**Kick-off: right-angle milling head for BT40 machining centres**

Job shops with three-axis machines turn a workpiece over several times to mill, drill and tap its sides. They want to do it in one clamping. We will build a head that goes into the spindle like a tool holder and drives a tool at 90°, at the programmed spindle speed.

We plan 1,000 a year, at a factory cost of €900 or less. We are a toolholder maker. There is no money for dies or patterns, and one fitter builds each head at the bench.

**It must fit**
- BT40 spindle: 44.45 mm at the gauge line, taper 65.4 mm long, M16 pull stud.
- ER32 collets, for tools of 2 to 20 mm.
- The stop block on the spindle nose: an 18 mm hole, 65 mm from the spindle axis. Its lower face lies 8 to 13 mm below the gauge line, and its angle to the drive keys differs between machines.
- The tool changer, which carries 7.5 kg. Outside the spindle, the drive slots must keep their angle to the stop block's hole. The head may push on the block with 60 N at most.

**Duty**
- Up to 35 Nm, up to 3,500 rpm, and 2.5 kW in steady work.
- 900 N sideways on the cutter, 20 mm in front of the collet nut.
- 1,000 hours of cutting at that side force before new bearings.
- Flood coolant and chips.

**Reach and aim**
- Without its tool, the head goes 75 mm deep into an opening 180 by 80 mm.
- The tool's axis is no more than 35 mm above the head's underside.
- One setter can aim it in any direction round the spindle, in the machine, and read the angle to one degree.

## Design

## What a side cut does to the head

I size for 40 Nm, 4,000 rpm and 1,000 N, a tenth or more over the brief. The collet nut's face lies 107.5 mm from the spindle axis. A cutter 20 mm further out is at 127.5 mm, and I take 130 mm.

- Twist on the body: 1,000 N × 0.13 m + 40 Nm = 170 Nm.
- Force at the stop block: 170 Nm / 0.065 m = 2,615 N.
- Upper input bearing, from side force alone: the block pushes back with 2,000 N, up to 117 mm above the lower bearing's pressure centre. The two centres are 47.5 mm apart, so (1,000 × 36.5 + 2,000 × 117) / 47.5 = 5.7 kN.

The high, offset stop block loads the input shaft more than the gears do.

## Turning the corner inside a narrow opening

| Choice | Taken | Alternative, and why it loses |
|---|---|---|
| Corner drive | Spiral bevel pair, 1:1 | Crossed helical gears touch at a point, which is poor for a tooth force near 2 kN |
| Bearings | Tapered rollers | Angular contact balls of 30 × 55 mm carry about 14 kN. At the brief's load, near 5 kN, (14/5)³ = 22 million turns, about 100 hours at 3,500 rpm |
| Body | Housing and neck, screwed together | In one piece, the 50.6 mm gears could not pass the 40, 42 and 47 mm bearing bores |
| Aiming | Slit collar, two screws | A flange with a ring of clamp screws also holds, but the setter must reach all round it |
| Collar metal | Aluminium | The same collar in steel adds 0.9 kg and takes the head to 7.6 kg |
| Blanks | Bar and plate | Castings and forgings need patterns or dies |

The gears have 16 teeth of module 3 and an 11 mm face. At their mean radius of 20.1 mm, 40 Nm gives 1,990 N. Each key bears 4,000 N / (14 × 2.5 mm) = 114 MPa.

The housing is 58 wide, 60 high and 100 long. The gear room is 53 mm across, which leaves 1.2 mm round the gear and 2.5 mm of side wall. A 52 mm well in the top lets both gears in.

## Four bearings set by two ground rings

Each shaft runs in two tapered roller bearings, back to back, with the cups against shoulders. One M17 locknut on each shaft clamps the stack: gear, shim, both cones and their spacer on the input, and sleeve, gear, shim and rear cone on the spindle. A ring between the cones sets the preload: a 22 mm spacer on the input and a 5 mm sleeve on the spindle. The fitter grinds each ring to the measured stack, for 0.01 to 0.02 mm of preload. Cap and covers touch no bearing, so their thickness needs no close tolerance.

## The body stands still while the shank turns

The collar grips a 67 mm barrel on the neck. Its arm carries an 18 mm pin into the stop block. The grip covers only the 17.5 mm above the upper bearing, to keep the squeeze away from the bearing seat. How much still reaches the seat has to be worked out. The bearing cap overlaps the barrel by 1 mm all round and keeps the slack collar from rising.

The pin slides in the arm to suit the block's height. At its highest setting the load acts 48 mm above the bore: 2,615 × 48 / 572 mm³ = 220 MPa in the hardened pin, and about 81 MPa on the edge of the aluminium bore.

To aim the tool, the setter slackens two screws, turns the body to a 360-line scale and tightens them.

## Keeping the drive slots in line between tool changes

A friction detent would drag at speed and could slip in the changer, so I use a positive key. A notched ring is fixed to the shank by set screws, at whatever angle the machine needs. A spring holds a sliding key in the notch. As the taper seats, the stop block pushes the key down. It leaves the notch after 2.5 mm and floats in the ring's groove; full travel is 7 mm.

The spring has 2.5 working coils of 1.4 mm wire, 22 mm across, at 1.8 N/mm. Compressed by 18.5 to 25.5 mm, it gives 33 to 46 N. An adjusting nut on the lock matches the block's height.

## Coolant out, grease in

Lip seals close both shaft exits; the larger runs at π × 0.04 m × 67/s = 8.4 m/s. Neck, cap and covers each have an O-ring on a spigot. At 2.5 kW I choose a grease fill, with two nipples and a relief valve, over an oil circuit.

## Pieces and how we make them

| Pieces | Material | Process | What it asks of the shape |
|---|---|---|---|
| Shank, spindle | 20MnCr5 | Turn, mill, carburise, grind | Radii at shoulders, lead-ins |
| Bevel gears | 20MnCr5 | Turn, broach, five-axis milling, carburise, grind, lap in pairs | Round roots, crowned teeth |
| Collet nut | 20MnCr5 | Turn, mill, harden, grind | Thread relief |
| Housing | C45 | Mill from bar, bore, grind seats, plate | Bearing seats in line |
| Neck | C45 | Turn, mill the foot, grind seats, plate | Round outline above a flat-sided foot |
| Cap, covers, orientation ring, lock sleeve, nuts | C45 | Turn, mill or drill, blacken | Spigots, counterbores, reliefs |
| Spacer, spindle sleeve | C45 | Turn, grind the ends | Parallel faces |
| Pin | C45 | Turn, harden, grind | Coned tip |
| Lock key | C45 | Laser cut, mill the tip, harden | Flat plate with leads |
| Collar | 6061-T6 | Mill from plate, anodise | Round inside corners |
| Scale ring | 6061-T6 | Turn, engrave, anodise | Lines open to the top edge |
| Return spring | Spring steel | Coil | Closed ends |

Bought: four bearings, two equal locknuts, two equal keys, shims, seals, O-rings, grease fittings, the guide screw, and standard screws and washers.

## Order at the bench

1. Press in the cups, measure both stacks, and grind spacer and sleeve.
2. Lower the driven gear into the housing. Push the spindle through it, with front cover, front cone, sleeve and key in place.
3. Fit shim, rear cone, locknut and rear cover.
4. Put scale ring, collar, upper cone and cap on the neck. Press in the shank with its orientation ring.
5. From below fit spacer, lower cone, shim, key, driving gear and locknut.
6. Lower the neck onto the housing, twisting it so that the teeth wind into mesh, and screw it down. Check contact and backlash.
7. Fit the lock parts, pin, guide screw, grease fittings and collet nut. Grease the head and run it in.

## Check against the brief

| Target | Verdict |
|---|---|
| BT40, M16 stud, ER32 | Met: 44.45 mm at the gauge line, taper 65.4 mm long, M16 thread; 8° collet socket, 32 mm at the mouth |
| 90°, programmed speed | Met, 1:1 |
| Stop block 8 to 13 mm below the gauge line, any angle | Met. For the high block, pin and nut go up 5 mm, with 8 mm of thread still engaged |
| Slots keep their angle | Met; the key has 0.15 mm of play in the notch, and 0.12 mm on the guide screw adds about 0.2 mm at its tip |
| Push of 60 N at most | Met, 46 N at full travel |
| 7.5 kg | Met: 6.7 kg, which leaves 0.8 kg for pull stud, collet and tool |
| 75 mm into 180 × 80 mm | Met: 161 × 68 mm, and 86 mm deep before the pin's lower end |
| Axis within 35 mm of the underside | Met, 30 mm |
| Any direction, read to 1° | Met: the body turns through 360°, and the scale's 360 lines stand 0.86 mm apart |
| 35 Nm, 3,500 rpm, 2.5 kW | Not shown yet. Tooth root and flank stress at 35 Nm and the heat balance at 2.5 kW must be worked out before release. To be tested for tooth life and heat |
| 900 N sideways | Not met with oil on the barrel, and to be tested. I estimate that the clamp holds 245 Nm dry, against 170 Nm; oil can halve that to about 120 Nm, and the brief's own load asks 900 N × 0.1275 m + 35 Nm = 150 Nm. A slip would swing the running cutter, so before release the collar needs a stronger clamp than its two M6 screws, one that holds 170 Nm on an oiled barrel without distorting the bearing seat. That takes 170 / 120 = 1.4 times the grip, which squeezes the barrel's 6 mm wall 1.4 times as hard, only 5 mm above the upper bearing's cup. Still to be worked out are the screws, the room for them in the collar, and how much the squeeze adds to the bearing's preload. The model doesn't have this stronger clamp yet; it still shows the two M6 screws |
| 1,000 hours | To be tested; at 1,000 N and 4,000 rpm I estimate 1,800 hours with the lowest stop block and about 1,500 with the highest |
| Coolant and chips | To be tested |
| €900 | Not costed; the pieces and the fitter's hours must be priced before release. Bar stock, bought bearings, and equal locknuts and keys on both shafts serve it |

**Trade-offs I accept, and one still open**
- The driven gear sits behind the crossing of the axes, so the machine runs in reverse for right-hand tools.
- I estimate only 3 N/µm of sideways stiffness at the cutter, limited by the 18 mm pin and the input shaft. This is a head for light cuts. At the brief's 900 N the cutter would give way by 0.3 mm, so this point stays open: we must ask the buyer how much the work allows. If it allows less, the input shaft and the pin below the block must get thicker.
- Two foot screws stand over the spindle bearings. Their holes leave 1 mm of wall at the front bearing, and the screws engage only 5 mm of thread.
- Grinding rings to each head takes fitter's time.
- There is no coolant passage to the tool.

design.py (build123d, millimetres) builds the pieces and their assembly, and ends with product, the parts list, where each made piece names the folder of its shop programs. Its other words: bodies: what moves as one, the first standing still; joins: how the copies of a body hold; joints: a tree, each at 0 in the pose drawn; after: joints that move first; holds_by: the pair that keeps a setting, or hand, or load; stops: copies that meet at the end of a range; couples: gears, screws, belts and cables; springs: their two ends; order: each copy with the way it comes from, and how far; show: about six seconds of the product at work; comes_out: pulls right out; part_of: the larger machine; yearly: how many are made in a year; spec: the ratings, loads, sizes and flows of such a product; lead: screwed in along its way; fills: oil, gas, sand, potting or vacuum in a vessel, not drawn; tolerances: datums, sizes and fits that matter, by piece. Part 1 of 2:

FILE: design.py
"""Right-angle milling head, BT40 shank to ER32 spindle."""
from collections import namedtuple
from math import acos, asin, atan, cos, log, pi, radians, sin, sqrt, tan

from build123d import *


# Heights count from the point where the two axes cross; the nose points to -x.
EDGE = 0.5  # usual chamfer
ROOT_R = 0.5  # in the corners of slots that are hardened
FIT = 0.03  # play of spigots and sliding fits, off the shaft
LEAD, LEAD_L = 0.3, 1  # lead-in of seats and spigots, a side and along
RELIEF_W = 1.5  # behind a locknut's thread
PITCH = {3: 0.5, 4: 0.7, 5: 0.8, 6: 1, 10: 1.5, 16: 2}  # ISO coarse threads
CLEARANCE = {3: 3.4, 4: 4.5, 6: 6.6}  # ISO 273
COUNTERSINK = 2.24  # head of an ISO 10642 screw, in diameters

# Tapered roller bearings ISO 355, back to back on each shaft
Bearing = namedtuple("Bearing", "name bore outside width cup cone edge shoulder grams")
UPPER = Bearing("32006", 30, 55, 17, 13, 17, 1, 49, 170)
LOWER = Bearing("32005", 25, 47, 15, 11.5, 15, 0.6, 42, 115)
FRONT = Bearing("32905", 25, 42, 12, 9, 12, 0.3, 37, 65)
REAR = Bearing("30203", 17, 40, 13.25, 11, 12, 1, 35, 80)

# Shim rings DIN 988, keys DIN 6885 B, locknuts KM3, lip seals with DIN 3760 lead-ins, O-rings
SHIM_T, SHIM_D, REAR_SHIM_D = 1.5, 35, 24
KEY_W, KEY_L, KEY_DEEP, HUB_KEY_DEEP = 6, 14, 3.5, 2.8
TAIL_D, LOCKNUT_D, LOCKNUT_W, LOCKNUT_PITCH = REAR.bore, 28, 5, 1
TAIL_ROOT_D = TAIL_D - 1.5 * LOCKNUT_PITCH
SEAL_W, SEAL_LIP, SEAL_LEAD, SEAL_LEAD_L = 4, 1.5, 1.5, 3.5
IN_SEAL_OD, OUT_SEAL_D, OUT_SEAL_OD = 47, 35, 42
CORD, GLAND_DEEP, GLAND_W, SPIGOT_L = 1.5, 1.2, 2, 4

# Spiral bevel gears, 1:1, crowned along the teeth
TEETH, MODULE, FACE_W, SPIRAL, PRESSURE, BACKLASH, CROWN = 16, 3, 11, 35, 20, 0.06, 0.015
PITCH_CONE, TIP_CONE, FORM_CONE, ROOT_CONE = 45, 49, 41.5, 39.7
CONE_DISTANCE = TEETH * MODULE / 2 / sin(radians(PITCH_CONE))
GEAR_D, GEAR_BACK_D, HUB_D, GEAR_BORE, BORE_EDGE = 50.6, 41, 32, 20, 0.3
DRIVING_BOSS_D, DRIVEN_BOSS_D, BOSS_L = 30, REAR_SHIM_D, 1.5  # the face for the shim; the step clears the bearing's cage
GEAR_SEAT, GEAR_BACK = 18, 32.5  # its two faces, from the apex
KEY_Z, SHIM_Z = (GEAR_SEAT + GEAR_BACK) / 2, GEAR_BACK + SHIM_T
DRIVING_HAND = 1  # turning anticlockwise, a right-hand driver thrusts out of mesh

# Housing and covers
WIDTH, HEIGHT, HALF_L, END_D, END_L, CORNER = 58, 60, 50, 65, 6.5, 3
HALF_W, HALF_H = WIDTH / 2, HEIGHT / 2
MOUTH_D, MOUTH_Z, FRONT_SEAT, REAR_SEAT = 47, HALF_L - SPIGOT_L - EDGE, 36.5, SHIM_Z + REAR.cone - REAR.width
GEAR_WELL_D, WELL_FLOOR = 52, 4  # both gears go in by the top
ROOM_D, ROOM_END_D, ROOM_FROM, ROOM_CONE, ROOM_TO = 53, 42, -9, 23, 28.5  # round the driven gear
FRONT_T, REAR_T = 8, 3
COVER_PCD, FRONT_M, COVER_CBORE_D, COVER_CBORE_DEEP = 55, 4, 7.5, 4.4
REAR_FLOOR, REAR_ROOM_D, REAR_M, COVER_TAP_DEEP = 1.5, 41, 3, 8
COVER_HOLES = [tuple(place.position)[:2] for place in PolarLocations(COVER_PCD / 2, 4, 45)]
FOOT_PCD, FOOT_SPREAD, FOOT_M, SPRING_WASHER_T = 77, 34, 6, 1.6
FOOT_TAP_DEEP, SHORT_TAP_DEEP, SHORT_HOLE_DEEP = 11.5, 6.5, 8  # the two holes over the bearings end flat in the wall
FOOT_HOLES = [(FOOT_PCD / 2 * cos(radians(a + b)), FOOT_PCD / 2 * sin(radians(a + b)))
              for b in (0, FOOT_SPREAD, -FOOT_SPREAD) for a in (0, 180)]

# Grease goes in between the input bearings and beside the mesh, and leaves by a relief valve
NIPPLE_M, NIPPLE_ANGLE, NIPPLE_THREAD_L, NECK_NIPPLE_Z, PORT_DEEP = 6, 90, 5.5, 57, 16
NIPPLE_PORT, RELIEF_PORT = [Plane((x, HALF_W, z), x_dir=(0, 0, 1), z_dir=(0, 1, 0)) for x, z in ((18, 19), (0, -18))]

# Neck, cap and scale ring
FOOT_D, FOOT_TOP, NECK_D, NECK_FILLET = 88, 39.4, 56, 4
RIM_D, RIM_Z, SCALE_Z = 98, 66, 68
COLLAR_Z, COLLAR_H = 79, 34
COLLAR_TOP = COLLAR_Z + COLLAR_H
STEP_D, BARREL_D, SCALE_PLAY = 72, 67, 0.2
CAP_D, CAP_T, CAP_PCD = 69, 6, 61
CAP_M, CAP_CBORE_D, CAP_CBORE_DEEP, CAP_TAP_DEEP = 3, 6, 3.2, 8
CAP_HOLES = [tuple(place.position)[:2] for place in PolarLocations(CAP_PCD / 2, 6)]
CAP_Z = COLLAR_TOP - CAP_T
LOWER_SEAT, UPPER_SEAT, CAGE_ROOM = SHIM_Z + LOWER.width, 71, 2.5  # both bearings lie below the collar's grip
SPACER_L, SPACER_WALL, SPACER_PLAY, SWELL_FROM, SWELL_TO = UPPER_SEAT - LOWER_SEAT, 2.8, 0.1, 2, 9
SCALE_M, SCALE_SCREW_ANGLE = 4, 45
SCALE_H = COLLAR_Z - SCALE_Z - SCALE_PLAY
TICKS, TICK_W, TICK_DEEP = 360, 0.4, 0.15
TICK_R = RIM_D / 2 + TICK_W / 2 - TICK_DEEP
TICK_LENGTHS = (5, 2.5, 2.5, 2.5, 2.5, 4, 2.5, 2.5, 2.5, 2.5)

# Shank: MAS 403 BT40, measured from the gauge line
GAUGE, GAUGE_D, TAPER_L, TAPER = 155, 44.45, 65.4, 7 / 24
FLANGE_D, FLANGE_BACK, FLANGE_FRONT, UNDERCUT_D = 63, 2, 27, 43
VEE_Z, VEE_ROOT_D, VEE_MOUTH = 16.6, 53, 10
VEE_FLOOR = VEE_MOUTH - (FLANGE_D - VEE_ROOT_D) * tan(radians(30))
SLOT_W, SLOT_FLOOR, SLOT_END, SLOT_ANGLE = 16.1, 22.6, 24, 35
STUD_M, STUD_DEEP, PILOT_D, PILOT_DEEP = 16, 32, 17, 9
SMALL_END_D, SHANK_END = GAUGE_D - TAPER_L * TAPER, GEAR_SEAT - LOCKNUT_W

# Orientation ring
RING_BORE, RING_D, RING_FLANGE_D, RING_FLANGE_T, SLINGER_D, SLINGER_T = 40, 50, 61, 3.5, 63, 1.5
RING_Z, SHAFT_D = COLLAR_TOP + 0.5, RING_BORE - FIT
RING_H = GAUGE - FLANGE_FRONT - RING_Z
NOTCH_W, NOTCH_FLOOR, NOTCH_R = 16, 23.7, 3
RING_M, RING_SCREWS, RING_SCREW_Z = 5, (15, 105), 6

# Collar and torque arm
PIN_X, PIN_D, PIN_L, PIN_Z, ARM_R, ARM_BLEND, COLLAR_EDGE = -65, 18, 92, 56.5, 23, 12, 0.8
PIN_M, PIN_SCREW_Z, WELL_D, WELL_DEEP = 10, 13, 36, 2
PIN_PLAY, PIN_TIP_D, PIN_TIP_L = 0.01, 15, 3  # g6, with a cone that finds the stop block
GRIP_FROM, GRIP_RELIEF_D = 10, BARREL_D + 0.6  # the bore grips only above the upper bearing
SPRING_POCKET_D, SPRING_POCKET_DEEP, CAP_ROOM_D, CAP_ROOM_DEEP = 23, 7.5, CAP_D + 0.6, CAP_T + 0.5
SLIT_W, CLAMP_M, CLAMP_X, CLAMP_SPACING, CLAMP_SEAT, CLAMP_TAP_END = 2, 6, 41, 16, 9.5, 16
CLAMP_WASHER_T = 1.6
POCKET_X, CLAMP_POCKET = 42.5, (14.4, 27.4, 5.5)
CLAMP_ZS = [COLLAR_H / 2 + side * CLAMP_SPACING / 2 for side in (-1, 1)]
INDEX_DEEP, INDEX_L = 0.2, 5  # a V line as wide as a tick

# Tool-change lock
SLEEVE_Z, SLEEVE_D, SLEEVE_FLANGE_T, SLEEVE_L = 118, 34, 6, 28
LOCK_THREAD, LOCK_PITCH, LATCH_BORE = 22, 1, 22.4
LATCH_T, FINGER_W, FINGER_TIP, FINGER_R, FINGER_BLEND = 3, 16.6, -25.7, 2, 3
TIP_W, TIP_L, TIP_LEAD, TIP_ANGLE = NOTCH_W - 0.15, 6, 1.6, 20  # the end of the finger, fitted to the notch
LATCH_Z = SLEEVE_Z + SLEEVE_FLANGE_T
JAM_D, JAM_H, JAM_FLATS, JAM_ANGLE = 32, 6, 30, 260
ADJUSTER_D, ADJUSTER_H, ADJUSTER_FLATS, ADJUSTER_ANGLE = 30, 15, 27, 246
ADJUSTER_Z = LATCH_Z + LATCH_T + JAM_H
GRUB_M, GRUB_L, GRUB_ANGLE, GRUB_Z, LOCK_NUT_EDGE = 3, 4, -50, 4, 0.8
GUIDE_X, GUIDE_D, GUIDE_L, GUIDE_M, GUIDE_THREAD_L, GUIDE_HOLE_D = -40.5, 6, 25, 5, 9.5, 6.1  # ISO 7379, sunk in the arm
GUIDE_SUNK = COLLAR_TOP + GUIDE_L - LATCH_Z - LATCH_T
GUIDE_TAP_DEEP = GUIDE_SUNK + GUIDE_THREAD_L + 1.5
SPRING_D, SPRING_WIRE, SPRING_Z = 22, 1.4, COLLAR_TOP - SPRING_POCKET_DEEP
SPRING_RECESS, SPRING_FREE, SPRING_COILS = 4, 35, 2.5
SPRING_L = SLEEVE_Z + SPRING_RECESS - SPRING_Z
STROKE = SLEEVE_Z - COLLAR_TOP + WELL_DEEP

# Spindle and nut: ISO 15488 ER32, M40 x 1.5
NOSE, NOSE_D, NOSE_BACK, NOSE_PITCH, NOSE_THREAD_L = 98, 40, 63, 1.5, 16
FLATS, FLATS_TO = 36, 78
SOCKET_D, SOCKET_ANGLE, SOCKET_END_D, SOCKET_DEEP = 32, 8, 22, 40
SOCKET_L = (SOCKET_D - SOCKET_END_D) / 2 / tan(radians(SOCKET_ANGLE))
WAIST_D, WAIST_END, SPINDLE_SHOULDER, TAIL_THREAD = 24, 13, FRONT_SEAT + FRONT.width, SHIM_Z + REAR.cone
TAIL_END, DISTANCE_L = TAIL_THREAD + LOCKNUT_W, GEAR_SEAT - WAIST_END
NUT_D, NUT_L, NUT_FACE, NUT_FACE_D, NUT_BEVEL, NUT_ANGLE = 50, 22.5, 107.5, 39, 3.2, 4
NUT_MOUTH_D, NUT_SEAT_ANGLE, NUT_SEAT_L = 26.65, 30, 5.4
NUT_SEAT_D = NUT_MOUTH_D + 2 * NUT_SEAT_L * tan(radians(NUT_SEAT_ANGLE))
LIP_D, LIP_FROM, LIP_TO, LIP_OPEN_D, LIP_OFFSET = 30.6, 6.2, 7.7, 32.4, 1  # the collet's 33 head clicks through, and its groove runs free
NUT_RECESS_D, NUT_RELIEF_D, NUT_RELIEF_TO = 33.6, 40.4, 10.7
NUT_SLOTS, NUT_SLOT_W, NUT_SLOT_L, NUT_SLOT_FLOOR = 6, 7, 13.5, 22.5

# Ground outlines of the two shafts as (diameter, z, fillet); each step stops short of what is clamped over it
SHANK_SEATS = [
    (GEAR_BORE - 2 * LEAD, GEAR_SEAT + RELIEF_W), (GEAR_BORE, GEAR_SEAT + RELIEF_W + LEAD_L), (GEAR_BORE, GEAR_BACK + EDGE, ROOT_R),
    (LOWER.bore - 2 * LEAD, GEAR_BACK + EDGE), (LOWER.bore, GEAR_BACK + EDGE + LEAD_L), (LOWER.bore, LOWER_SEAT + SWELL_FROM),
    (UPPER.bore, LOWER_SEAT + SWELL_TO), (UPPER.bore, UPPER_SEAT + UPPER.width, UPPER.edge), (SHAFT_D - 2 * SEAL_LEAD, UPPER_SEAT + UPPER.width),
    (SHAFT_D, UPPER_SEAT + UPPER.width + SEAL_LEAD_L), (SHAFT_D, GAUGE - FLANGE_FRONT)]
SPINDLE_REAR_SEATS = [
    (TAIL_D - 2 * LEAD, RELIEF_W - TAIL_THREAD), (TAIL_D, RELIEF_W + LEAD_L - TAIL_THREAD), (TAIL_D, EDGE - GEAR_BACK, ROOT_R),
    (GEAR_BORE - 2 * LEAD, EDGE - GEAR_BACK), (GEAR_BORE, EDGE + LEAD_L - GEAR_BACK), (GEAR_BORE, -WAIST_END, ROOT_R), (WAIST_D, -WAIST_END)]
SPINDLE_FRONT_SEATS = [
    (WAIST_D, FRONT_SEAT - 2 * LEAD_L), (FRONT.bore, FRONT_SEAT), (FRONT.bore, SPINDLE_SHOULDER, FRONT.edge),
    (OUT_SEAL_D - 2 * SEAL_LEAD, SPINDLE_SHOULDER), (OUT_SEAL_D, SPINDLE_SHOULDER + SEAL_LEAD_L), (OUT_SEAL_D, NOSE_BACK)]
DRIVING_PHASE, DRIVEN_PHASE = -SLOT_ANGLE, 180 / TEETH  # from the keyway to a tooth gap

UP = (Align.CENTER, Align.CENTER, Align.MIN)
DOWN = (Align.CENTER, Align.CENTER, Align.MAX)


def half_section(*points):
    """Half section of a turned piece from (diameter, z) corners; a third number rounds the corner."""
    section = Face(Wire.make_polygon([(d / 2, 0, z) for d, z, *_ in points]))
    for d, z, radius in (point for point in points if len(point) == 3):
        section = section.fillet_2d(radius, [section.vertices().sort_by_distance((d / 2, 0, z))[0]])
    return section


def radial(angle, r, z):
    """A plane at radius r that faces outward."""
    out = Vector(cos(radians(angle)), sin(radians(angle)), 0)
    return Plane(out * r + Vector(0, 0, z), x_dir=(0, 0, 1), z_dir=out)


def tapped(d, deep):
    """A blind tapped hole under z = 0, with the drilled room below its thread."""
    core, drilled = d - PITCH[d], deep + 2 * PITCH[d]
    return Solid.revolve(half_section((0, 0), (d, 0), (d, -deep), (core, -deep), (core, -drilled),
                                 (0, -drilled - core / 2 * tan(radians(20)))), 360, Axis.Z)


def keyway(z):
    """Keyway in a gear seat; its round ends lie beyond the square-ended key."""
    with BuildPart() as cutter:
        with BuildSketch(radial(0, GEAR_BORE / 2 - KEY_DEEP, z)):
            SlotCenterToCenter(KEY_L, KEY_W)
        extrude(amount=2 * KEY_W)
    return cutter.part


def open_slot(length, width, floor):
    """A round-ended slot about z = 0 that opens toward +x."""
    with BuildPart() as cutter:
        with BuildSketch(radial(0, floor, 0)):
            SlotOverall(2 * length, width)
        extrude(amount=width)
        fillet(cutter.faces().sort_by(Axis.X)[0].edges(), ROOT_R)
    return cutter.part


def o_ring_spigot(bore, face):
    """Outline of a spigot with its O-ring groove, from the face downward."""
    d, root, land = bore - FIT, bore - 2 * GLAND_DEEP, (SPIGOT_L - GLAND_W) / 2
    return [(d, face), (d, face - land), (root, face - land), (root, face - land - GLAND_W),
            (d, face - land - GLAND_W), (d, face - SPIGOT_L + LEAD), (d - 2 * LEAD, face - SPIGOT_L)]


def seal_bore(shaft, outside, top):
    """Outline of a cover's seal seat, from the spigot's end to the outer face."""
    return [(outside + 2 * LEAD, -SPIGOT_L), (outside, LEAD_L - SPIGOT_L), (outside, top - SEAL_LIP), (shaft + 1, top - SEAL_LIP), (shaft + 1, top)]


def locknut_thread(end):
    """Outline of a shaft's end with its thread and relief."""
    face = end + LOCKNUT_W
    return [(TAIL_ROOT_D, end), (TAIL_D, end + 0.75), (TAIL_D, face), (TAIL_ROOT_D, face), (TAIL_ROOT_D, face + RELIEF_W)]


def make_shank():
    top, back, front, vee = GAUGE + TAPER_L, GAUGE - FLANGE_BACK, GAUGE - FLANGE_FRONT, GAUGE - VEE_Z
    with BuildPart() as shank:
        revolve(half_section(
            (0, SHANK_END), *locknut_thread(SHANK_END), *SHANK_SEATS, (FLANGE_D - 2 * EDGE, front), (FLANGE_D, front + EDGE),
            (FLANGE_D, vee - VEE_MOUTH / 2), (VEE_ROOT_D, vee - VEE_FLOOR / 2), (VEE_ROOT_D, vee + VEE_FLOOR / 2),
            (FLANGE_D, vee + VEE_MOUTH / 2), (FLANGE_D, back - EDGE), (FLANGE_D - 2 * EDGE, back),
            (UNDERCUT_D, back), (UNDERCUT_D, GAUGE), (GAUGE_D, GAUGE), (SMALL_END_D + TAPER, top - 1), (SMALL_END_D - 2, top),
            (PILOT_D + 2, top), (PILOT_D, top - 1), (PILOT_D, top - PILOT_DEEP), (0, top - PILOT_DEEP)), Axis.Z)
        with Locations((0, 0, top)):
            add(tapped(STUD_M, STUD_DEEP), mode=Mode.SUBTRACT)
        with Locations((0, 0, GAUGE)), PolarLocations(0, 2):
            add(open_slot(SLOT_END, SLOT_W, SLOT_FLOOR), mode=Mode.SUBTRACT)
        add(keyway(KEY_Z), mode=Mode.SUBTRACT)
    return shank.part


def make_orientation_ring():
    under = RING_H - RING_FLANGE_T
    with BuildPart() as ring:
        revolve(half_section(
            (RING_BORE, 0), (SLINGER_D, 0), (SLINGER_D, SLINGER_T - 1), (SLINGER_D - 2, SLINGER_T), (RING_D, SLINGER_T),
            (RING_D, under), (RING_FLANGE_D, under), (RING_FLANGE_D, RING_H - 1), (RING_FLANGE_D - 2, RING_H),
            (RING_BORE + 2 * EDGE, RING_H), (RING_BORE, RING_H - EDGE)), Axis.Z)
        with BuildSketch(Plane.XY.offset(SLINGER_T)), Locations((-NOTCH_FLOOR - NOTCH_W / 2, 0)):
            RectangleRounded(NOTCH_W, NOTCH_W, NOTCH_R)
        extrude(amount=RING_H, mode=Mode.SUBTRACT)
        with Locations(*[radial(a, RING_D / 2, RING_SCREW_Z) for a in RING_SCREWS]):
            Hole(RING_M / 2, RING_D - RING_BORE)
    return ring.part


def make_neck():
    bottom = HALF_H - SPIGOT_L
    with BuildPart() as neck:
        revolve(half_section(
            *o_ring_spigot(GEAR_WELL_D, HALF_H)[::-1], (FOOT_D, HALF_H), (FOOT_D, FOOT_TOP), (NECK_D, FOOT_TOP), (NECK_D, RIM_Z),
            (RIM_D - 2 * EDGE, RIM_Z), (RIM_D, RIM_Z + EDGE), (RIM_D, SCALE_Z), (STEP_D - FIT, SCALE_Z), (STEP_D - FIT, COLLAR_Z),
            (BARREL_D - FIT, COLLAR_Z), (BARREL_D - FIT, CAP_Z - EDGE), (BARREL_D - FIT - 2 * EDGE, CAP_Z),
            (UPPER.outside + 2 * EDGE, CAP_Z), (UPPER.outside, CAP_Z - EDGE), (UPPER.outside, UPPER_SEAT), (UPPER.shoulder, UPPER_SEAT),
            (UPPER.shoulder, UPPER_SEAT - CAGE_ROOM), (LOWER.shoulder, UPPER_SEAT - CAGE_ROOM), (LOWER.shoulder, LOWER_SEAT),
            (LOWER.outside, LOWER_SEAT), (LOWER.outside, bottom + EDGE), (LOWER.outside + 2 * EDGE, bottom)), Axis.Z)
        fillet(neck.edges().filter_by(GeomType.CIRCLE).filter_by(lambda e: abs(e.radius - NECK_D / 2) < 0.01 and e.center().Z < SCALE_Z), NECK_FILLET)
        with Locations((0, WIDTH, HALF_H), (0, -WIDTH, HALF_H)):
            Box(FOOT_D, WIDTH, FOOT_TOP - HALF_H + NECK_FILLET, align=UP, mode=Mode.SUBTRACT)
        with Locations(*[(x, y, FOOT_TOP) for x, y in FOOT_HOLES]):
            Hole(CLEARANCE[FOOT_M] / 2, FOOT_TOP - HALF_H)
        with Locations((0, 0, CAP_Z)), Locations(*CAP_HOLES):
            add(tapped(CAP_M, CAP_TAP_DEEP), mode=Mode.SUBTRACT)
        with Locations(radial(NIPPLE_ANGLE, NECK_D / 2, NECK_NIPPLE_Z)):
            Hole(NIPPLE_M / 2, PORT_DEEP)
    return neck.part


def make_bearing_cap():
    with BuildPart() as cap:
        revolve(half_section(*o_ring_spigot(UPPER.outside, 0), *seal_bore(RING_BORE, IN_SEAL_OD, CAP_T), (CAP_D, CAP_T), (CAP_D, 0)), Axis.Z)
        with Locations((0, 0, CAP_T)), Locations(*CAP_HOLES):
            CounterBoreHole(CLEARANCE[CAP_M] / 2, CAP_CBORE_D / 2, CAP_CBORE_DEEP)
    return cap.part


def tube(bore, outside, length):
    with BuildPart() as ring:
        Cylinder(outside / 2, length, align=UP)
        Hole(bore / 2)
    return ring.part


def inner_spacer_outlines():
    """Inside and outside, from the top. It follows the shaft, and is ground to length at assembly to set the preload."""
    small, large = LOWER.bore + SPACER_PLAY, UPPER.bore + SPACER_PLAY
    inside = [(large, SPACER_L), (large, SWELL_TO - 1), (small, SWELL_FROM - 1), (small, 0)]
    return inside, [(d + 2 * SPACER_WALL, z) for d, z in inside]


def make_inner_spacer():
    inside, outside = inner_spacer_outlines()
    with BuildPart() as spacer:
        revolve(half_section(*inside, *outside[::-1]), Axis.Z)
    return spacer.part


def make_scale_ring():
    with BuildPart() as ring:
        revolve(half_section((STEP_D + 2 * EDGE, 0), (RIM_D, 0), (RIM_D, SCALE_H), (STEP_D, SCALE_H), (STEP_D, EDGE)), Axis.Z)
        with Locations(radial(SCALE_SCREW_ANGLE, RIM_D / 2, SCALE_H / 2)):
            Hole(SCALE_M / 2, RIM_D - STEP_D)
        for i, length in enumerate(TICK_LENGTHS):
            with Locations((0, 0, SCALE_H)), PolarLocations(TICK_R, TICKS // len(TICK_LENGTHS), 360 / TICKS * i):
                Cylinder(TICK_W / 2, length, align=DOWN, mode=Mode.SUBTRACT)
    return ring.part


def collar_outline():
    with BuildSketch() as outline:
        Circle(RIM_D / 2)
        SlotCenterPoint((PIN_X / 2, 0), (PIN_X, 0), 2 * ARM_R)
        fillet(outline.vertices().filter_by_position(Axis.X, PIN_X + 1, -ARM_R), ARM_BLEND)
    return outline.sketch


def make_collar():
    with BuildPart() as collar:
        extrude(collar_outline(), COLLAR_H)
        chamfer(collar.edges().filter_by(Plane.XY), COLLAR_EDGE)
        with Locations((0, 0, COLLAR_H)):
            CounterBoreHole(BARREL_D / 2, CAP_ROOM_D / 2, CAP_ROOM_DEEP)
        Cylinder(GRIP_RELIEF_D / 2, GRIP_FROM, align=UP, mode=Mode.SUBTRACT)
        with Locations((PIN_X, 0, COLLAR_H)):
            CounterBoreHole(PIN_D / 2, SPRING_POCKET_D / 2, SPRING_POCKET_DEEP)
            Hole(WELL_D / 2, WELL_DEEP)
        with Locations((GUIDE_X, 0, COLLAR_H)):
            Hole(GUIDE_D / 2, GUIDE_SUNK)
            add(tapped(GUIDE_M, GUIDE_TAP_DEEP), mode=Mode.SUBTRACT)
        with Locations(radial(180, ARM_R - PIN_X, PIN_SCREW_Z)):
            Hole(PIN_M / 2, ARM_R)
        with Locations((CLAMP_X, 0, 0)):
            Box(RIM_D / 2, SLIT_W, COLLAR_H, align=UP, mode=Mode.SUBTRACT)
        with BuildSketch(Plane.XZ.offset(CLAMP_SEAT)), Locations((POCKET_X, COLLAR_H / 2)):
            RectangleRounded(*CLAMP_POCKET)
        extrude(amount=RIM_D / 2, mode=Mode.SUBTRACT)
        with Locations(Plane.XZ.offset(CLAMP_SEAT)), Locations(*[(CLAMP_X, z) for z in CLAMP_ZS]):
            Hole(CLEARANCE[CLAMP_M] / 2, CLAMP_SEAT)
            add(tapped(CLAMP_M, CLAMP_SEAT + CLAMP_TAP_END), mode=Mode.SUBTRACT)
        with BuildSketch(), Locations((0, RIM_D / 2)):
            RegularPolygon(INDEX_DEEP, 4)
        extrude(amount=INDEX_L, mode=Mode.SUBTRACT)
    return collar.part


def make_pin():
    d = PIN_D - PIN_PLAY
    with BuildPart() as pin:
        revolve(half_section((0, 0), (d - 2 * EDGE, 0), (d, EDGE), (d, PIN_L - PIN_TIP_L), (PIN_TIP_D, PIN_L), (0, PIN_L)), Axis.Z)
    return pin.part


def make_lock_sleeve():
    with BuildPart() as sleeve:
        revolve(half_section(
            (PIN_D + FIT, SPRING_RECESS), (SPRING_POCKET_D, SPRING_RECESS), (SPRING_POCKET_D, 0),
            (SLEEVE_D - 2 * EDGE, 0), (SLEEVE_D, EDGE), (SLEEVE_D, SLEEVE_FLANGE_T - EDGE),
            (SLEEVE_D - 2 * EDGE, SLEEVE_FLANGE_T), (LOCK_THREAD, SLEEVE_FLANGE_T), (LOCK_THREAD, SLEEVE_L - 0.7),
            (LOCK_THREAD - 1.4, SLEEVE_L), (PIN_D + FIT, SLEEVE_L)), Axis.Z)
    return sleeve.part


def lock_key_outline():
    with BuildSketch() as outline:
        Circle(SLEEVE_D / 2)
        Rectangle(FINGER_TIP - PIN_X, FINGER_W, align=(Align.MIN, Align.CENTER))
        fillet(outline.vertices().filter_by_position(Axis.X, 1, SLEEVE_D / 2), FINGER_BLEND)
        fillet(outline.vertices().group_by(Axis.X)[-1], FINGER_R)
    return outline.sketch


def tip_section():
    """Its upper corners lead into the notch."""
    with BuildSketch() as section:
        Rectangle(TIP_W, LATCH_T - TIP_LEAD, align=(Align.CENTER, Align.MIN))
        with Locations((0, LATCH_T - TIP_LEAD)):
            Trapezoid(TIP_W, TIP_LEAD, 90 - TIP_ANGLE, align=(Align.CENTER, Align.MIN))
    return section.sketch


def make_lock_key():
    with BuildPart() as key:
        extrude(lock_key_outline(), LATCH_T)
        with BuildSketch(Plane.YZ.offset(FINGER_TIP - PIN_X)):
            Rectangle(SLEEVE_D, SLEEVE_D)
            add(tip_section(), mode=Mode.SUBTRACT)
        extrude(amount=-TIP_L, mode=Mode.SUBTRACT)
        Hole(LATCH_BORE / 2)
        with Locations((GUIDE_X - PIN_X, 0)):
            Hole(GUIDE_HOLE_D / 2)
    return key.part


def round_nut(d, height, flats):
    with BuildPart() as nut:
        Cylinder(d / 2, height, align=UP)
        chamfer(nut.edges().filter_by(GeomType.CIRCLE), LOCK_NUT_EDGE)
        Box(flats, 2 * d, height, align=UP, mode=Mode.INTERSECT)
        Hole(LOCK_THREAD / 2)
    return nut.part


def make_jam_nut():
    return round_nut(JAM_D, JAM_H, JAM_FLATS)


def make_adjusting_nut():
    with BuildPart() as nut:
        add(round_nut(ADJUSTER_D, ADJUSTER_H, ADJUSTER_FLATS))
        with Locations(radial(GRUB_ANGLE, ADJUSTER_D / 2, GRUB_Z)):
            Hole(GRUB_M / 2, ADJUSTER_D / 2)
    return nut.part


def make_spring():
    return tube(SPRING_D - 2 * SPRING_WIRE, SPRING_D, SPRING_L)


def tooth_gap(z, hand):
    """A tooth gap cut square to the axis at z: spherical involutes on a logarithmic spiral."""
    pitch, mean = radians(PITCH_CONE), CONE_DISTANCE - FACE_W / 2
    base = asin(sin(pitch) * cos(atan(tan(radians(PRESSURE)) / cos(radians(SPIRAL)))))

    def involute(cone):
        return acos(cos(cone) / cos(base)) / sin(base) - acos(tan(base) / tan(cone))

    def point(cone, side):
        cone = radians(cone)
        distance = z / cos(cone)
        play = BACKLASH + 4 * CROWN * ((distance - mean) / (FACE_W / 2)) ** 2
        angle = hand * tan(radians(SPIRAL)) / sin(pitch) * log(distance / mean)
        angle += side * ((pi + play / MODULE) / (2 * TEETH) + involute(max(cone, radians(FORM_CONE))) - involute(pitch))
        return z * tan(cone) * cos(angle), z * tan(cone) * sin(angle), z

    cones = [FORM_CONE + (TIP_CONE + 1 - FORM_CONE) * i / 6 for i in range(7)]
    left, right = [[point(cone, side) for cone in cones] for side in (1, -1)]
    root = [point(ROOT_CONE + (FORM_CONE - ROOT_CONE) * (1 - sqrt(1 - 0.9 * s * s)) / (1 - sqrt(0.1)), s) for s in (1, 0.8, 0.45, 0, -0.45, -0.8, -1)]
    with BuildLine() as gap:
        Spline(*left)
        Spline(*root)
        Spline(*right)
        Line(left[-1], right[-1])
    return Face(gap.wire())


def gear_blank(boss_d):
    """Outline from the toe over the tips to the back of the hub."""
    toe, heel = [d / cos(radians(PITCH_CONE)) for d in (CONE_DISTANCE - FACE_W, CONE_DISTANCE)]
    slope, back = tan(radians(TIP_CONE)), heel - GEAR_BACK_D / 2
    return [(2 * (toe - GEAR_SEAT), GEAR_SEAT), (2 * toe * slope / (1 + slope), toe / (1 + slope)), (GEAR_D, GEAR_D / 2 / slope),
            (GEAR_D, heel - GEAR_D / 2), (GEAR_BACK_D, back), (HUB_D, back), (HUB_D, GEAR_BACK - BOSS_L),
            (boss_d, GEAR_BACK - BOSS_L), (boss_d, GEAR_BACK)]


def bevel_gear(hand, phase, boss_d):
    """The apex of its cones is the origin."""
    blank = gear_blank(boss_d)
    low, high = blank[1][1] - 1, blank[4][1] + 0.5
    with BuildPart(mode=Mode.PRIVATE) as gap:
        loft([tooth_gap(low + (high - low) * i / 6, hand) for i in range(7)])
    with BuildPart() as gear:
        revolve(half_section((GEAR_BORE, GEAR_SEAT + BORE_EDGE), (GEAR_BORE + 2 * BORE_EDGE, GEAR_SEAT), *blank,
                             (GEAR_BORE + 2 * BORE_EDGE, GEAR_BACK), (GEAR_BORE, GEAR_BACK - BORE_EDGE)), Axis.Z)
        with PolarLocations(0, TEETH, phase):
            add(gap.part, mode=Mode.SUBTRACT)
        Box(GEAR_BORE / 2 + HUB_KEY_DEEP, KEY_W, GEAR_BACK, align=(Align.MIN, Align.CENTER, Align.MIN), mode=Mode.SUBTRACT)
    return gear.part


def make_driving_gear():
    return bevel_gear(DRIVING_HAND, DRIVING_PHASE, DRIVING_BOSS_D)


def make_driven_gear():
    return bevel_gear(-DRIVING_HAND, DRIVEN_PHASE, DRIVEN_BOSS_D)


def housing_bore(side, bearing, seat):
    """Outline of one end's bore, from the cover's mouth to the bearing's shoulder."""
    return [(d, side * x) for d, x in (
        (MOUTH_D + 2 * EDGE, HALF_L), (MOUTH_D, HALF_L - EDGE), (MOUTH_D, MOUTH_Z), (bearing.outside + 2 * LEAD, MOUTH_Z),
        (bearing.outside, MOUTH_Z - LEAD), (bearing.outside, seat), (bearing.shoulder, seat))]


def make_housing():
    cone, corner_d = HALF_L - END_L, 1.5 * WIDTH
    foot = cone - (corner_d - END_D) / 2
    with BuildPart() as housing:
        with BuildSketch(Plane.YZ) as section:
            Rectangle(WIDTH, HEIGHT)
            chamfer(section.vertices().group_by(Axis.Y)[0], CORNER)
        extrude(amount=HALF_L, both=True)
        revolve(Rot(0, 90, 0) * half_section(
            (END_D, -HALF_L), (END_D, -cone), (corner_d, -foot), (corner_d, foot), (END_D, cone), (END_D, HALF_L),
            *housing_bore(1, REAR, REAR_SEAT), (REAR.shoulder, ROOM_TO), (ROOM_END_D, ROOM_TO), (ROOM_D, ROOM_CONE), (ROOM_D, ROOM_FROM),
            (FRONT.shoulder, ROOM_FROM), *housing_bore(-1, FRONT, FRONT_SEAT)[::-1]), Axis.X, mode=Mode.INTERSECT)
        with Locations((0, 0, HALF_H)):
            CounterSinkHole(GEAR_WELL_D / 2, GEAR_WELL_D / 2 + EDGE, HALF_H - WELL_FLOOR, 90)
            with Locations(*FOOT_HOLES[:2]):
                CounterBoreHole((FOOT_M - PITCH[FOOT_M]) / 2, FOOT_M / 2, SHORT_TAP_DEEP, SHORT_HOLE_DEEP)
            with Locations(*FOOT_HOLES[2:]):
                add(tapped(FOOT_M, FOOT_TAP_DEEP), mode=Mode.SUBTRACT)
        for angle, d in ((180, FRONT_M), (0, REAR_M)):
            with Locations(radial(angle, HALF_L, 0)), Locations(*COVER_HOLES):
                add(tapped(d, COVER_TAP_DEEP), mode=Mode.SUBTRACT)
        with Locations(NIPPLE_PORT, RELIEF_PORT):
            Hole(NIPPLE_M / 2, PORT_DEEP)
    return housing.part


def make_front_cover():
    """z = 0 is the housing's end."""
    with BuildPart() as cover:
        revolve(half_section(*o_ring_spigot(MOUTH_D, 0), *seal_bore(OUT_SEAL_D, OUT_SEAL_OD, FRONT_T),
                             (END_D - 2 * EDGE, FRONT_T), (END_D, FRONT_T - EDGE), (END_D, 0)), Axis.Z)
        Box(HEIGHT, WIDTH, END_D, mode=Mode.INTERSECT)
        with Locations((0, 0, FRONT_T)), Locations(*COVER_HOLES):
            CounterBoreHole(CLEARANCE[FRONT_M] / 2, COVER_CBORE_D / 2, COVER_CBORE_DEEP)
    return cover.part


def make_rear_cover():
    floor = REAR_T - REAR_FLOOR
    with BuildPart() as cover:
        revolve(half_section(
            *o_ring_spigot(MOUTH_D, 0), (REAR_ROOM_D, -SPIGOT_L), (REAR_ROOM_D, floor), (0, floor), (0, REAR_T),
            (END_D - 2 * EDGE, REAR_T), (END_D, REAR_T - EDGE), (END_D, 0)), Axis.Z)
        Box(HEIGHT, WIDTH, END_D, mode=Mode.INTERSECT)
        with Locations((0, 0, REAR_T)), Locations(*COVER_HOLES):
            CounterSinkHole(CLEARANCE[REAR_M] / 2, COUNTERSINK * REAR_M / 2, REAR_T, 90)
    return cover.part


def make_spindle():
    with BuildPart() as spindle:
        revolve(half_section(
            (0, -TAIL_END), *locknut_thread(-TAIL_END), *SPINDLE_REAR_SEATS, *SPINDLE_FRONT_SEATS,
            (NOSE_D - 2 * EDGE, NOSE_BACK), (NOSE_D, NOSE_BACK + EDGE), (NOSE_D, NOSE - 1), (NOSE_D - 2, NOSE),
            (SOCKET_D, NOSE), (SOCKET_END_D, NOSE - SOCKET_L), (SOCKET_END_D, NOSE - SOCKET_DEEP),
            (0, NOSE - SOCKET_DEEP - SOCKET_END_D / 2 * tan(radians(20)))), Axis.Z)
        with Locations(*[radial(a, FLATS / 2, (NOSE_BACK + FLATS_TO) / 2) for a in (0, 180)]):
            Box(FLATS_TO - NOSE_BACK, NOSE_D, NOSE_D, align=UP, mode=Mode.SUBTRACT)
        add(keyway(-KEY_Z), mode=Mode.SUBTRACT)
    return spindle.part


def spindle_sleeve_outlines():
    """Inside and outside, from the spindle's shoulder. It is ground to length at assembly to set the preload."""
    bore = GEAR_BORE + SPACER_PLAY
    return [(bore + 2 * ROOT_R, DISTANCE_L), (bore, DISTANCE_L - ROOT_R), (bore, 0)], [(WAIST_D, DISTANCE_L), (WAIST_D, 0)]


def make_spindle_sleeve():
    inside, outside = spindle_sleeve_outlines()
    with BuildPart() as sleeve:
        revolve(half_section(*inside, *outside[::-1]), Axis.Z)
    return sleeve.part


def make_collet_nut():
    """z = 0 is its front face."""
    with BuildPart() as nut:
        revolve(half_section(
            (NUT_MOUTH_D, 0), (NUT_FACE_D, 0), (NUT_D, -NUT_BEVEL), (NUT_D, EDGE - NUT_L), (NUT_D - 2 * EDGE, -NUT_L),
            (NOSE_D, -NUT_L), (NOSE_D, -NUT_RELIEF_TO), (NUT_RELIEF_D, -NUT_RELIEF_TO), (NUT_RELIEF_D, -LIP_TO),
            (LIP_D, -LIP_TO), (LIP_D, -LIP_FROM), (NUT_RECESS_D, -LIP_FROM), (NUT_RECESS_D, -NUT_SEAT_L), (NUT_SEAT_D, -NUT_SEAT_L)), Axis.Z)
        with Locations((LIP_OFFSET, 0, -NUT_SEAT_L)):  # leaves the off-centre lip
            Hole(LIP_OPEN_D / 2, NUT_L)
        with PolarLocations(0, NUT_SLOTS):
            add(open_slot(NUT_SLOT_L, NUT_SLOT_W, NUT_SLOT_FLOOR), mode=Mode.SUBTRACT)
    return nut.part


# Bought parts

def socket_screw(outline, key, top):
    with BuildPart() as screw:
        revolve(half_section(*outline), Axis.Z)
        with BuildSketch(Plane.XY.offset(top)):
            RegularPolygon(key / 2, 6, major_radius=False)
        extrude(amount=-0.65 * key, mode=Mode.SUBTRACT)
    return screw.part


def point_of(d, length):
    return [(d, 0.1 * d - length), (0.8 * d, -length), (0, -length)]


def make_cap_screw(d, length):
    head, key = {3: (5.5, 2.5), 4: (7, 3), 6: (10, 5)}[d]
    return socket_screw([(0, d), (0.9 * head, d), (head, 0.9 * d), (head, 0), (d, 0), *point_of(d, length)], key, d)


def make_countersunk_screw(d, length):
    return socket_screw([(0, 0), (COUNTERSINK * d, 0), (d, -0.62 * d), *point_of(d, length)], 2 * d / 3, 0)


def make_set_screw(d, length):
    return socket_screw([(0, 0), (d, 0), *point_of(d, length)], d / 2, 0)


def make_guide_screw():
    shoulder = GUIDE_D - 0.02  # f9
    return socket_screw([(0, 4.5), (9, 4.5), (10, 4), (10, 0), (shoulder, 0), (shoulder, -GUIDE_L), (GUIDE_M, -GUIDE_L),
                         *point_of(GUIDE_M, GUIDE_L + GUIDE_THREAD_L)], 3, 4.5)


def raceway(bearing, z):
    return 0.82 * bearing.outside + 2 * z * tan(radians(14))


def make_outer_ring(bearing):
    """z = 0 is its thick face."""
    d, width = bearing.outside, bearing.cup
    with BuildPart() as ring:
        revolve(half_section((raceway(bearing, 0), 0), (d - 0.6, 0), (d, 0.3), (d, width), (raceway(bearing, width), width)), Axis.Z)
    return ring.part


def make_inner_ring(bearing):
    """With its rollers and cage, in the outer ring's frame."""
    d, edge, front, back = bearing.bore, bearing.edge, bearing.width - bearing.cone, bearing.width
    with BuildPart() as ring:
        revolve(half_section((d, front + edge), (d + 2 * edge, front), (d + 7, front), (raceway(bearing, front + 1) - FIT, front + 1),
                             (raceway(bearing, bearing.cup) - FIT, bearing.cup), (d + 11, back), (d + 2 * edge, back), (d, back - edge)), Axis.Z)
    return ring.part


def make_o_ring(bore):
    with BuildPart() as ring:
        Torus((bore - CORD) / 2, CORD / 2)
    return ring.part


def make_key():
    with BuildPart() as key, Locations(radial(0, GEAR_BORE / 2 - KEY_DEEP, KEY_Z)):
        Box(KEY_L, KEY_W, KEY_W, align=UP)
    return key.part


def make_locknut():
    with BuildPart() as nut:
        revolve(half_section((TAIL_D, 0), (24, 0), (LOCKNUT_D, 1.2), (LOCKNUT_D, LOCKNUT_W), (TAIL_D, LOCKNUT_W)), Axis.Z)
        with PolarLocations(LOCKNUT_D / 2, 4):
            Box(4, 4, LOCKNUT_W, align=UP, mode=Mode.SUBTRACT)
    return nut.part


def grease_fitting(*top):
    with BuildPart() as fitting:
        revolve(half_section((0, -NIPPLE_THREAD_L), (NIPPLE_M, -NIPPLE_THREAD_L), (NIPPLE_M, 3), *top), Axis.Z)
        with BuildSketch():
            RegularPolygon(3.5, 6, major_radius=False)
        extrude(amount=3)
    return fitting.part


def make_nipple():
    return grease_fitting((4.5, 4), (4.5, 5.5), (6.5, 7), (6.5, 8), (4.5, 10), (0, 10))


def make_relief_valve():
    return grease_fitting((NIPPLE_M, 6), (4.5, 7), (0, 7))

if __name__ == "__main__":
    head = Location((0, 0, HALF_H))
    front, rear = head * Rot(0, -90, 0), head * Rot(0, 90, 0) * Rot(0, 0, 180)
    shaft, arm, post = head * Rot(0, 0, SLOT_ANGLE), head * Pos(0, 0, COLLAR_Z), head * Pos(PIN_X, 0, 0)
    adjuster = post * Pos(0, 0, ADJUSTER_Z) * Rot(0, 0, ADJUSTER_ANGLE)
    upper, lower = head * Pos(0, 0, UPPER_SEAT), head * Pos(0, 0, LOWER_SEAT) * Rot(180, 0, 0)
    nose, tail = front * Pos(0, 0, FRONT_SEAT), rear * Pos(0, 0, REAR_SEAT)
    feet = [head * Pos(x, y, FOOT_TOP) for x, y in FOOT_HOLES]
    clamps = [arm * Location((CLAMP_X, -CLAMP_SEAT, z), (90, 0, 0)) for z in CLAMP_ZS]
    assembly = Compound(children=[
        head * make_housing(),  # Housing-1
        head * make_neck(),  # Neck-1
        head * Pos(0, 0, CAP_Z) * make_bearing_cap(),  # Bearing cap-1
        head * Pos(0, 0, SCALE_Z) * make_scale_ring(),  # Scale ring-1
        front * Pos(0, 0, HALF_L) * make_front_cover(),  # Front cover-1
        rear * Pos(0, 0, HALF_L) * make_rear_cover(),  # Rear cover-1
        shaft * make_shank(),  # Shank-1
        head * Pos(0, 0, RING_Z) * make_orientation_ring(),  # Orientation ring-1
        head * Pos(0, 0, LOWER_SEAT) * make_inner_spacer(),  # Inner spacer-1
        shaft * make_driving_gear(),  # Driving gear-1
        front * make_spindle(),  # Spindle-1
        front * Pos(0, 0, -GEAR_SEAT) * make_spindle_sleeve(),  # Spindle sleeve-1
        rear * make_driven_gear(),  # Driven gear-1
        front * Pos(0, 0, NUT_FACE) * Rot(0, 0, NUT_ANGLE) * make_collet_nut(),  # Collet nut-1
        arm * make_collar(),  # Collar-1
        post * Pos(0, 0, PIN_Z) * make_pin(),  # Positioning pin-1
        post * Pos(0, 0, SPRING_Z) * make_spring(),  # Return spring-1
        post * Pos(0, 0, SLEEVE_Z) * make_lock_sleeve(),  # Lock sleeve-1
        post * Pos(0, 0, LATCH_Z) * make_lock_key(),  # Lock key-1
        post * Pos(0, 0, LATCH_Z + LATCH_T) * Rot(0, 0, JAM_ANGLE) * make_jam_nut(),  # Jam nut-1
        adjuster * make_adjusting_nut(),  # Adjusting nut-1
        upper * make_inner_ring(UPPER),  # Upper bearing inner ring-1
        upper * make_outer_ring(UPPER),  # Upper bearing outer ring-1
        lower * make_inner_ring(LOWER),  # Lower bearing inner ring-1
        lower * make_outer_ring(LOWER),  # Lower bearing outer ring-1
        nose * make_inner_ring(FRONT),  # Front bearing inner ring-1
        nose * make_outer_ring(FRONT),  # Front bearing outer ring-1
        tail * make_inner_ring(REAR),  # Rear bearing inner ring-1
        tail * make_outer_ring(REAR),  # Rear bearing outer ring-1
        head * Pos(0, 0, GEAR_BACK) * tube(LOWER.bore, SHIM_D, SHIM_T),  # Shim ring-1
        rear * Pos(0, 0, GEAR_BACK) * tube(REAR.bore, REAR_SHIM_D, SHIM_T),  # Rear shim ring-1
        *[place * make_key() for place in (shaft, rear)],  # Parallel key
        *[place * make_locknut() for place in (shaft * Pos(0, 0, GEAR_SEAT) * Rot(180, 0, 0), rear * Pos(0, 0, TAIL_THREAD))],  # Locknut with thread lock
        head * Pos(0, 0, COLLAR_TOP - SEAL_LIP - SEAL_W) * tube(SHAFT_D, IN_SEAL_OD, SEAL_W),  # Input seal-1
        front * Pos(0, 0, HALF_L + FRONT_T - SEAL_LIP - SEAL_W) * tube(OUT_SEAL_D, OUT_SEAL_OD, SEAL_W),  # Output seal-1
        *[place * Pos(0, 0, HALF_L - SPIGOT_L / 2) * make_o_ring(MOUTH_D) for place in (front, rear)],  # O-ring
        head * Pos(0, 0, HALF_H - SPIGOT_L / 2) * make_o_ring(GEAR_WELL_D),  # Neck O-ring-1
        head * Pos(0, 0, CAP_Z - SPIGOT_L / 2) * make_o_ring(UPPER.outside),  # Cap O-ring-1
        *[head * port.location * make_nipple() for port in (NIPPLE_PORT, radial(NIPPLE_ANGLE, NECK_D / 2, NECK_NIPPLE_Z))],  # Grease nipple
        head * RELIEF_PORT.location * make_relief_valve(),  # Grease relief valve-1
        *[place * tube(6.1, 9.9, SPRING_WASHER_T) for place in feet],  # Spring washer
        *[place * Pos(0, 0, SPRING_WASHER_T) * make_cap_screw(FOOT_M, 16) for place in feet[:2]],  # Short foot screw
        *[place * Pos(0, 0, SPRING_WASHER_T) * make_cap_screw(FOOT_M, 20) for place in feet[2:]],  # Foot screw
        *[head * Pos(x, y, COLLAR_TOP - CAP_CBORE_DEEP) * make_cap_screw(CAP_M, 10) for x, y in CAP_HOLES],  # Cap screw
        *[front * Pos(x, y, HALF_L + FRONT_T - COVER_CBORE_DEEP) * make_cap_screw(FRONT_M, 10) for x, y in COVER_HOLES],  # Front cover screw
        *[rear * Pos(x, y, HALF_L + REAR_T) * make_countersunk_screw(REAR_M, 10) for x, y in COVER_HOLES],  # Rear cover screw
        *[place * tube(6.4, 11, CLAMP_WASHER_T) for place in clamps],  # Clamp washer
        *[place * Pos(0, 0, CLAMP_WASHER_T) * make_cap_screw(CLAMP_M, 25) for place in clamps],  # Clamp screw
        head * Pos(GUIDE_X, 0, LATCH_Z + LATCH_T) * make_guide_screw(),  # Guide screw-1
        arm * radial(180, (PIN_D - PIN_PLAY) / 2 - PIN_X + 16, PIN_SCREW_Z).location * make_set_screw(PIN_M, 16),  # Pin set screw-1
        *[head * radial(a, SHAFT_D / 2 + 5, RING_Z + RING_SCREW_Z).location * make_set_screw(RING_M, 5) for a in RING_SCREWS],  # Ring set screw
        head * radial(SCALE_SCREW_ANGLE, (STEP_D - FIT) / 2 + 12, SCALE_Z + SCALE_H / 2).location * make_set_screw(SCALE_M, 12),  # Scale set screw-1
        adjuster * radial(GRUB_ANGLE, LOCK_THREAD / 2 + GRUB_L, GRUB_Z).location * make_set_screw(GRUB_M, GRUB_L),  # Nut set screw-1
    ])


def copies(name, count, first=1):
    return [f"{name}-{i}" for i in range(first, first + count)]


def made(folder, material, finish, *threads):
    return {"folder": folder, "material": material, "finish": finish, **({"threads": list(threads)} if threads else {})}


def thread(male, d, pitch, start, end):
    return {"male": male, "d": d, "pitch": pitch, "from": [0, 0, start], "to": [0, 0, end]}


def put(names, way, travel):
    return {"put": [names] if isinstance(names, str) else names, "from": way, "travel": travel}


def rings(place):
    return [f"{place} bearing {ring} ring-1" for ring in ("inner", "outer")]


def roller_bearing(bearing, share):
    return {"bought": f"tapered roller bearing {bearing.name} P5, {bearing.bore} x {bearing.outside} x {bearing.width}",
            "material": "bearing steel 100Cr6", "finish": "steel", "grams": round(share * bearing.grams)}


def o_ring(bore):
    return {"bought": f"ORING {bore - 2 * CORD:g}x{CORD}", "material": "rubber NBR"}


def fit(at, size, ra=0.8):
    return {"at": at, "size": size, "ra": ra}


def behind(port):
    return list(port.from_local_coords((0, 0, -NIPPLE_THREAD_L - 1)) + Vector(0, 0, HALF_H))


def outward(angle):
    return [cos(radians(angle)), sin(radians(angle)), 0]


CASE_STEEL = "case-hardening steel 20MnCr5"
C45, ALUMINIUM = "steel C45", "aluminium 6061-T6"
BLACK, PORT_THREAD = "blackened steel", thread(True, NIPPLE_M, PITCH[NIPPLE_M], 0, -NIPPLE_THREAD_L)
TIGHT = [0, 0.011]  # seats of gears and inner rings, about k5
ABOVE, BELOW, AHEAD, BEHIND = [0, 0, 1], [0, 0, -1], [-1, 0, 0], [1, 0, 0]
UNLOCKED, CUTTER_REACH, SIDE_LOAD, TORQUE = {"lock": STROKE}, 130, 1000, 40000
NUT_SHUT, NUT_OFF = [round((NOSE + depth - NUT_FACE) / NOSE_PITCH * 360) for depth in (LIP_TO, NUT_L)]

product = {
    "name": "Right-angle milling head BT40-ER32",
    "yearly": 1000,
    "part_of": "machining centre",
    "pieces": {
        "Housing": made("housing", C45, "zinc steel"),
        "Neck": made("neck", C45, "nickel"),
        "Bearing cap": made("bearing_cap", C45, BLACK),
        "Scale ring": made("scale_ring", ALUMINIUM, "#18181a anodised aluminium"),
        "Inner spacer": made("inner_spacer", C45, "steel"),
        "Front cover": made("front_cover", C45, BLACK),
        "Rear cover": made("rear_cover", C45, BLACK),
        "Shank": made("shank", CASE_STEEL, "steel", thread(True, TAIL_D, LOCKNUT_PITCH, SHANK_END, GEAR_SEAT)),
        "Orientation ring": made("orientation_ring", C45, BLACK),
        "Driving gear": made("driving_gear", CASE_STEEL, "steel"),
        "Driven gear": made("driven_gear", CASE_STEEL, "steel"),
        "Spindle": made("spindle", CASE_STEEL, "steel", thread(True, NOSE_D, NOSE_PITCH, NOSE, NOSE - NOSE_THREAD_L),
                        thread(True, TAIL_D, LOCKNUT_PITCH, -TAIL_END, -TAIL_THREAD)),
        "Spindle sleeve": made("spindle_sleeve", C45, "steel"),
        "Collet nut": made("collet_nut", CASE_STEEL, "polished steel", thread(False, NOSE_D, NOSE_PITCH, -NUT_L, -NUT_RELIEF_TO)),
        "Collar": made("collar", ALUMINIUM, "#0a84c8 anodised aluminium"),
        "Positioning pin": made("pin", C45, "steel"),
        "Return spring": made("spring", "spring steel", BLACK),
        "Lock sleeve": made("lock_sleeve", C45, BLACK, thread(True, LOCK_THREAD, LOCK_PITCH, SLEEVE_L, SLEEVE_FLANGE_T + 2)),
        "Lock key": made("lock_key", C45, BLACK),
        "Jam nut": made("jam_nut", C45, BLACK, thread(False, LOCK_THREAD, LOCK_PITCH, 0, JAM_H)),
        "Adjusting nut": made("adjusting_nut", C45, BLACK, thread(False, LOCK_THREAD, LOCK_PITCH, 0, ADJUSTER_H)),
        **{f"{place} bearing {ring} ring": roller_bearing(bearing, share) for ring, share in (("inner", 0.65), ("outer", 0.35))
           for place, bearing in (("Upper", UPPER), ("Lower", LOWER), ("Front", FRONT), ("Rear", REAR))},
        "Shim ring": {"bought": "shim ring DIN 988 25 x 35 x 1.5", "material": "spring steel", "finish": "steel"},
        "Rear shim ring": {"bought": "shim ring DIN 988 17 x 24 x 1.5", "material": "spring steel", "finish": "steel"},
        "Parallel key": {"bought": "parallel key DIN 6885 B 6 x 6 x 14", "material": C45, "finish": "steel"},
        "Locknut with thread lock": {"bought": "bearing locknut KM3, M17 x 1", "material": C45, "finish": "steel",
                                     "threads": [thread(False, TAIL_D, LOCKNUT_PITCH, 0, LOCKNUT_W)]},
        "Input seal": {"bought": "radial shaft lip seal 40 x 47 x 4 NBR", "material": "rubber NBR", "finish": "black rubber"},
        "Output seal": {"bought": "radial shaft lip seal 35 x 42 x 4 NBR", "material": "rubber NBR", "finish": "black rubber"},
        "O-ring": o_ring(MOUTH_D), "Neck O-ring": o_ring(GEAR_WELL_D), "Cap O-ring": o_ring(UPPER.outside),
        "Grease nipple": {"bought": "grease nipple DIN 71412 A M6", "material": "brass C360", "finish": "brass", "threads": [PORT_THREAD]},
        "Grease relief valve": {"bought": "grease relief fitting M6, opens at 0.3 bar", "material": "brass C360", "finish": "brass", "threads": [PORT_THREAD]},
        "Spring washer": {"bought": "spring washer DIN 7980 M6", "material": "spring steel", "finish": BLACK},
        "Clamp washer": {"bought": "washer ISO 7092 M6 300 HV", "material": C45, "finish": BLACK},
        "Nut set screw": {"bought": "set screw M3 x 4 with brass tip", "material": "alloy steel 42CrMo4", "finish": BLACK,
                          "threads": [thread(True, GRUB_M, PITCH[GRUB_M], 0, -GRUB_L)]},
        "Guide screw": {"bought": "shoulder screw ISO 7379 6 x 25, M5", "material": "alloy steel 42CrMo4", "finish": BLACK,
                        "threads": [thread(True, GUIDE_M, PITCH[GUIDE_M], -GUIDE_L, -GUIDE_L - GUIDE_THREAD_L)]},
        **{name: {"bought": size, "finish": BLACK} for name, size in {
            "Short foot screw": "ISO4762 M6x16", "Foot screw": "ISO4762 M6x20", "Cap screw": "ISO4762 M3x10",
            "Front cover screw": "ISO4762 M4x10", "Rear cover screw": "ISO10642 M3x10", "Clamp screw": "ISO4762 M6x25",
            "Pin set screw": "ISO4026 M10x16", "Ring set screw": "ISO4026 M5x5",
            "Scale set screw": "ISO4026 M4x12"}.items()},
    },
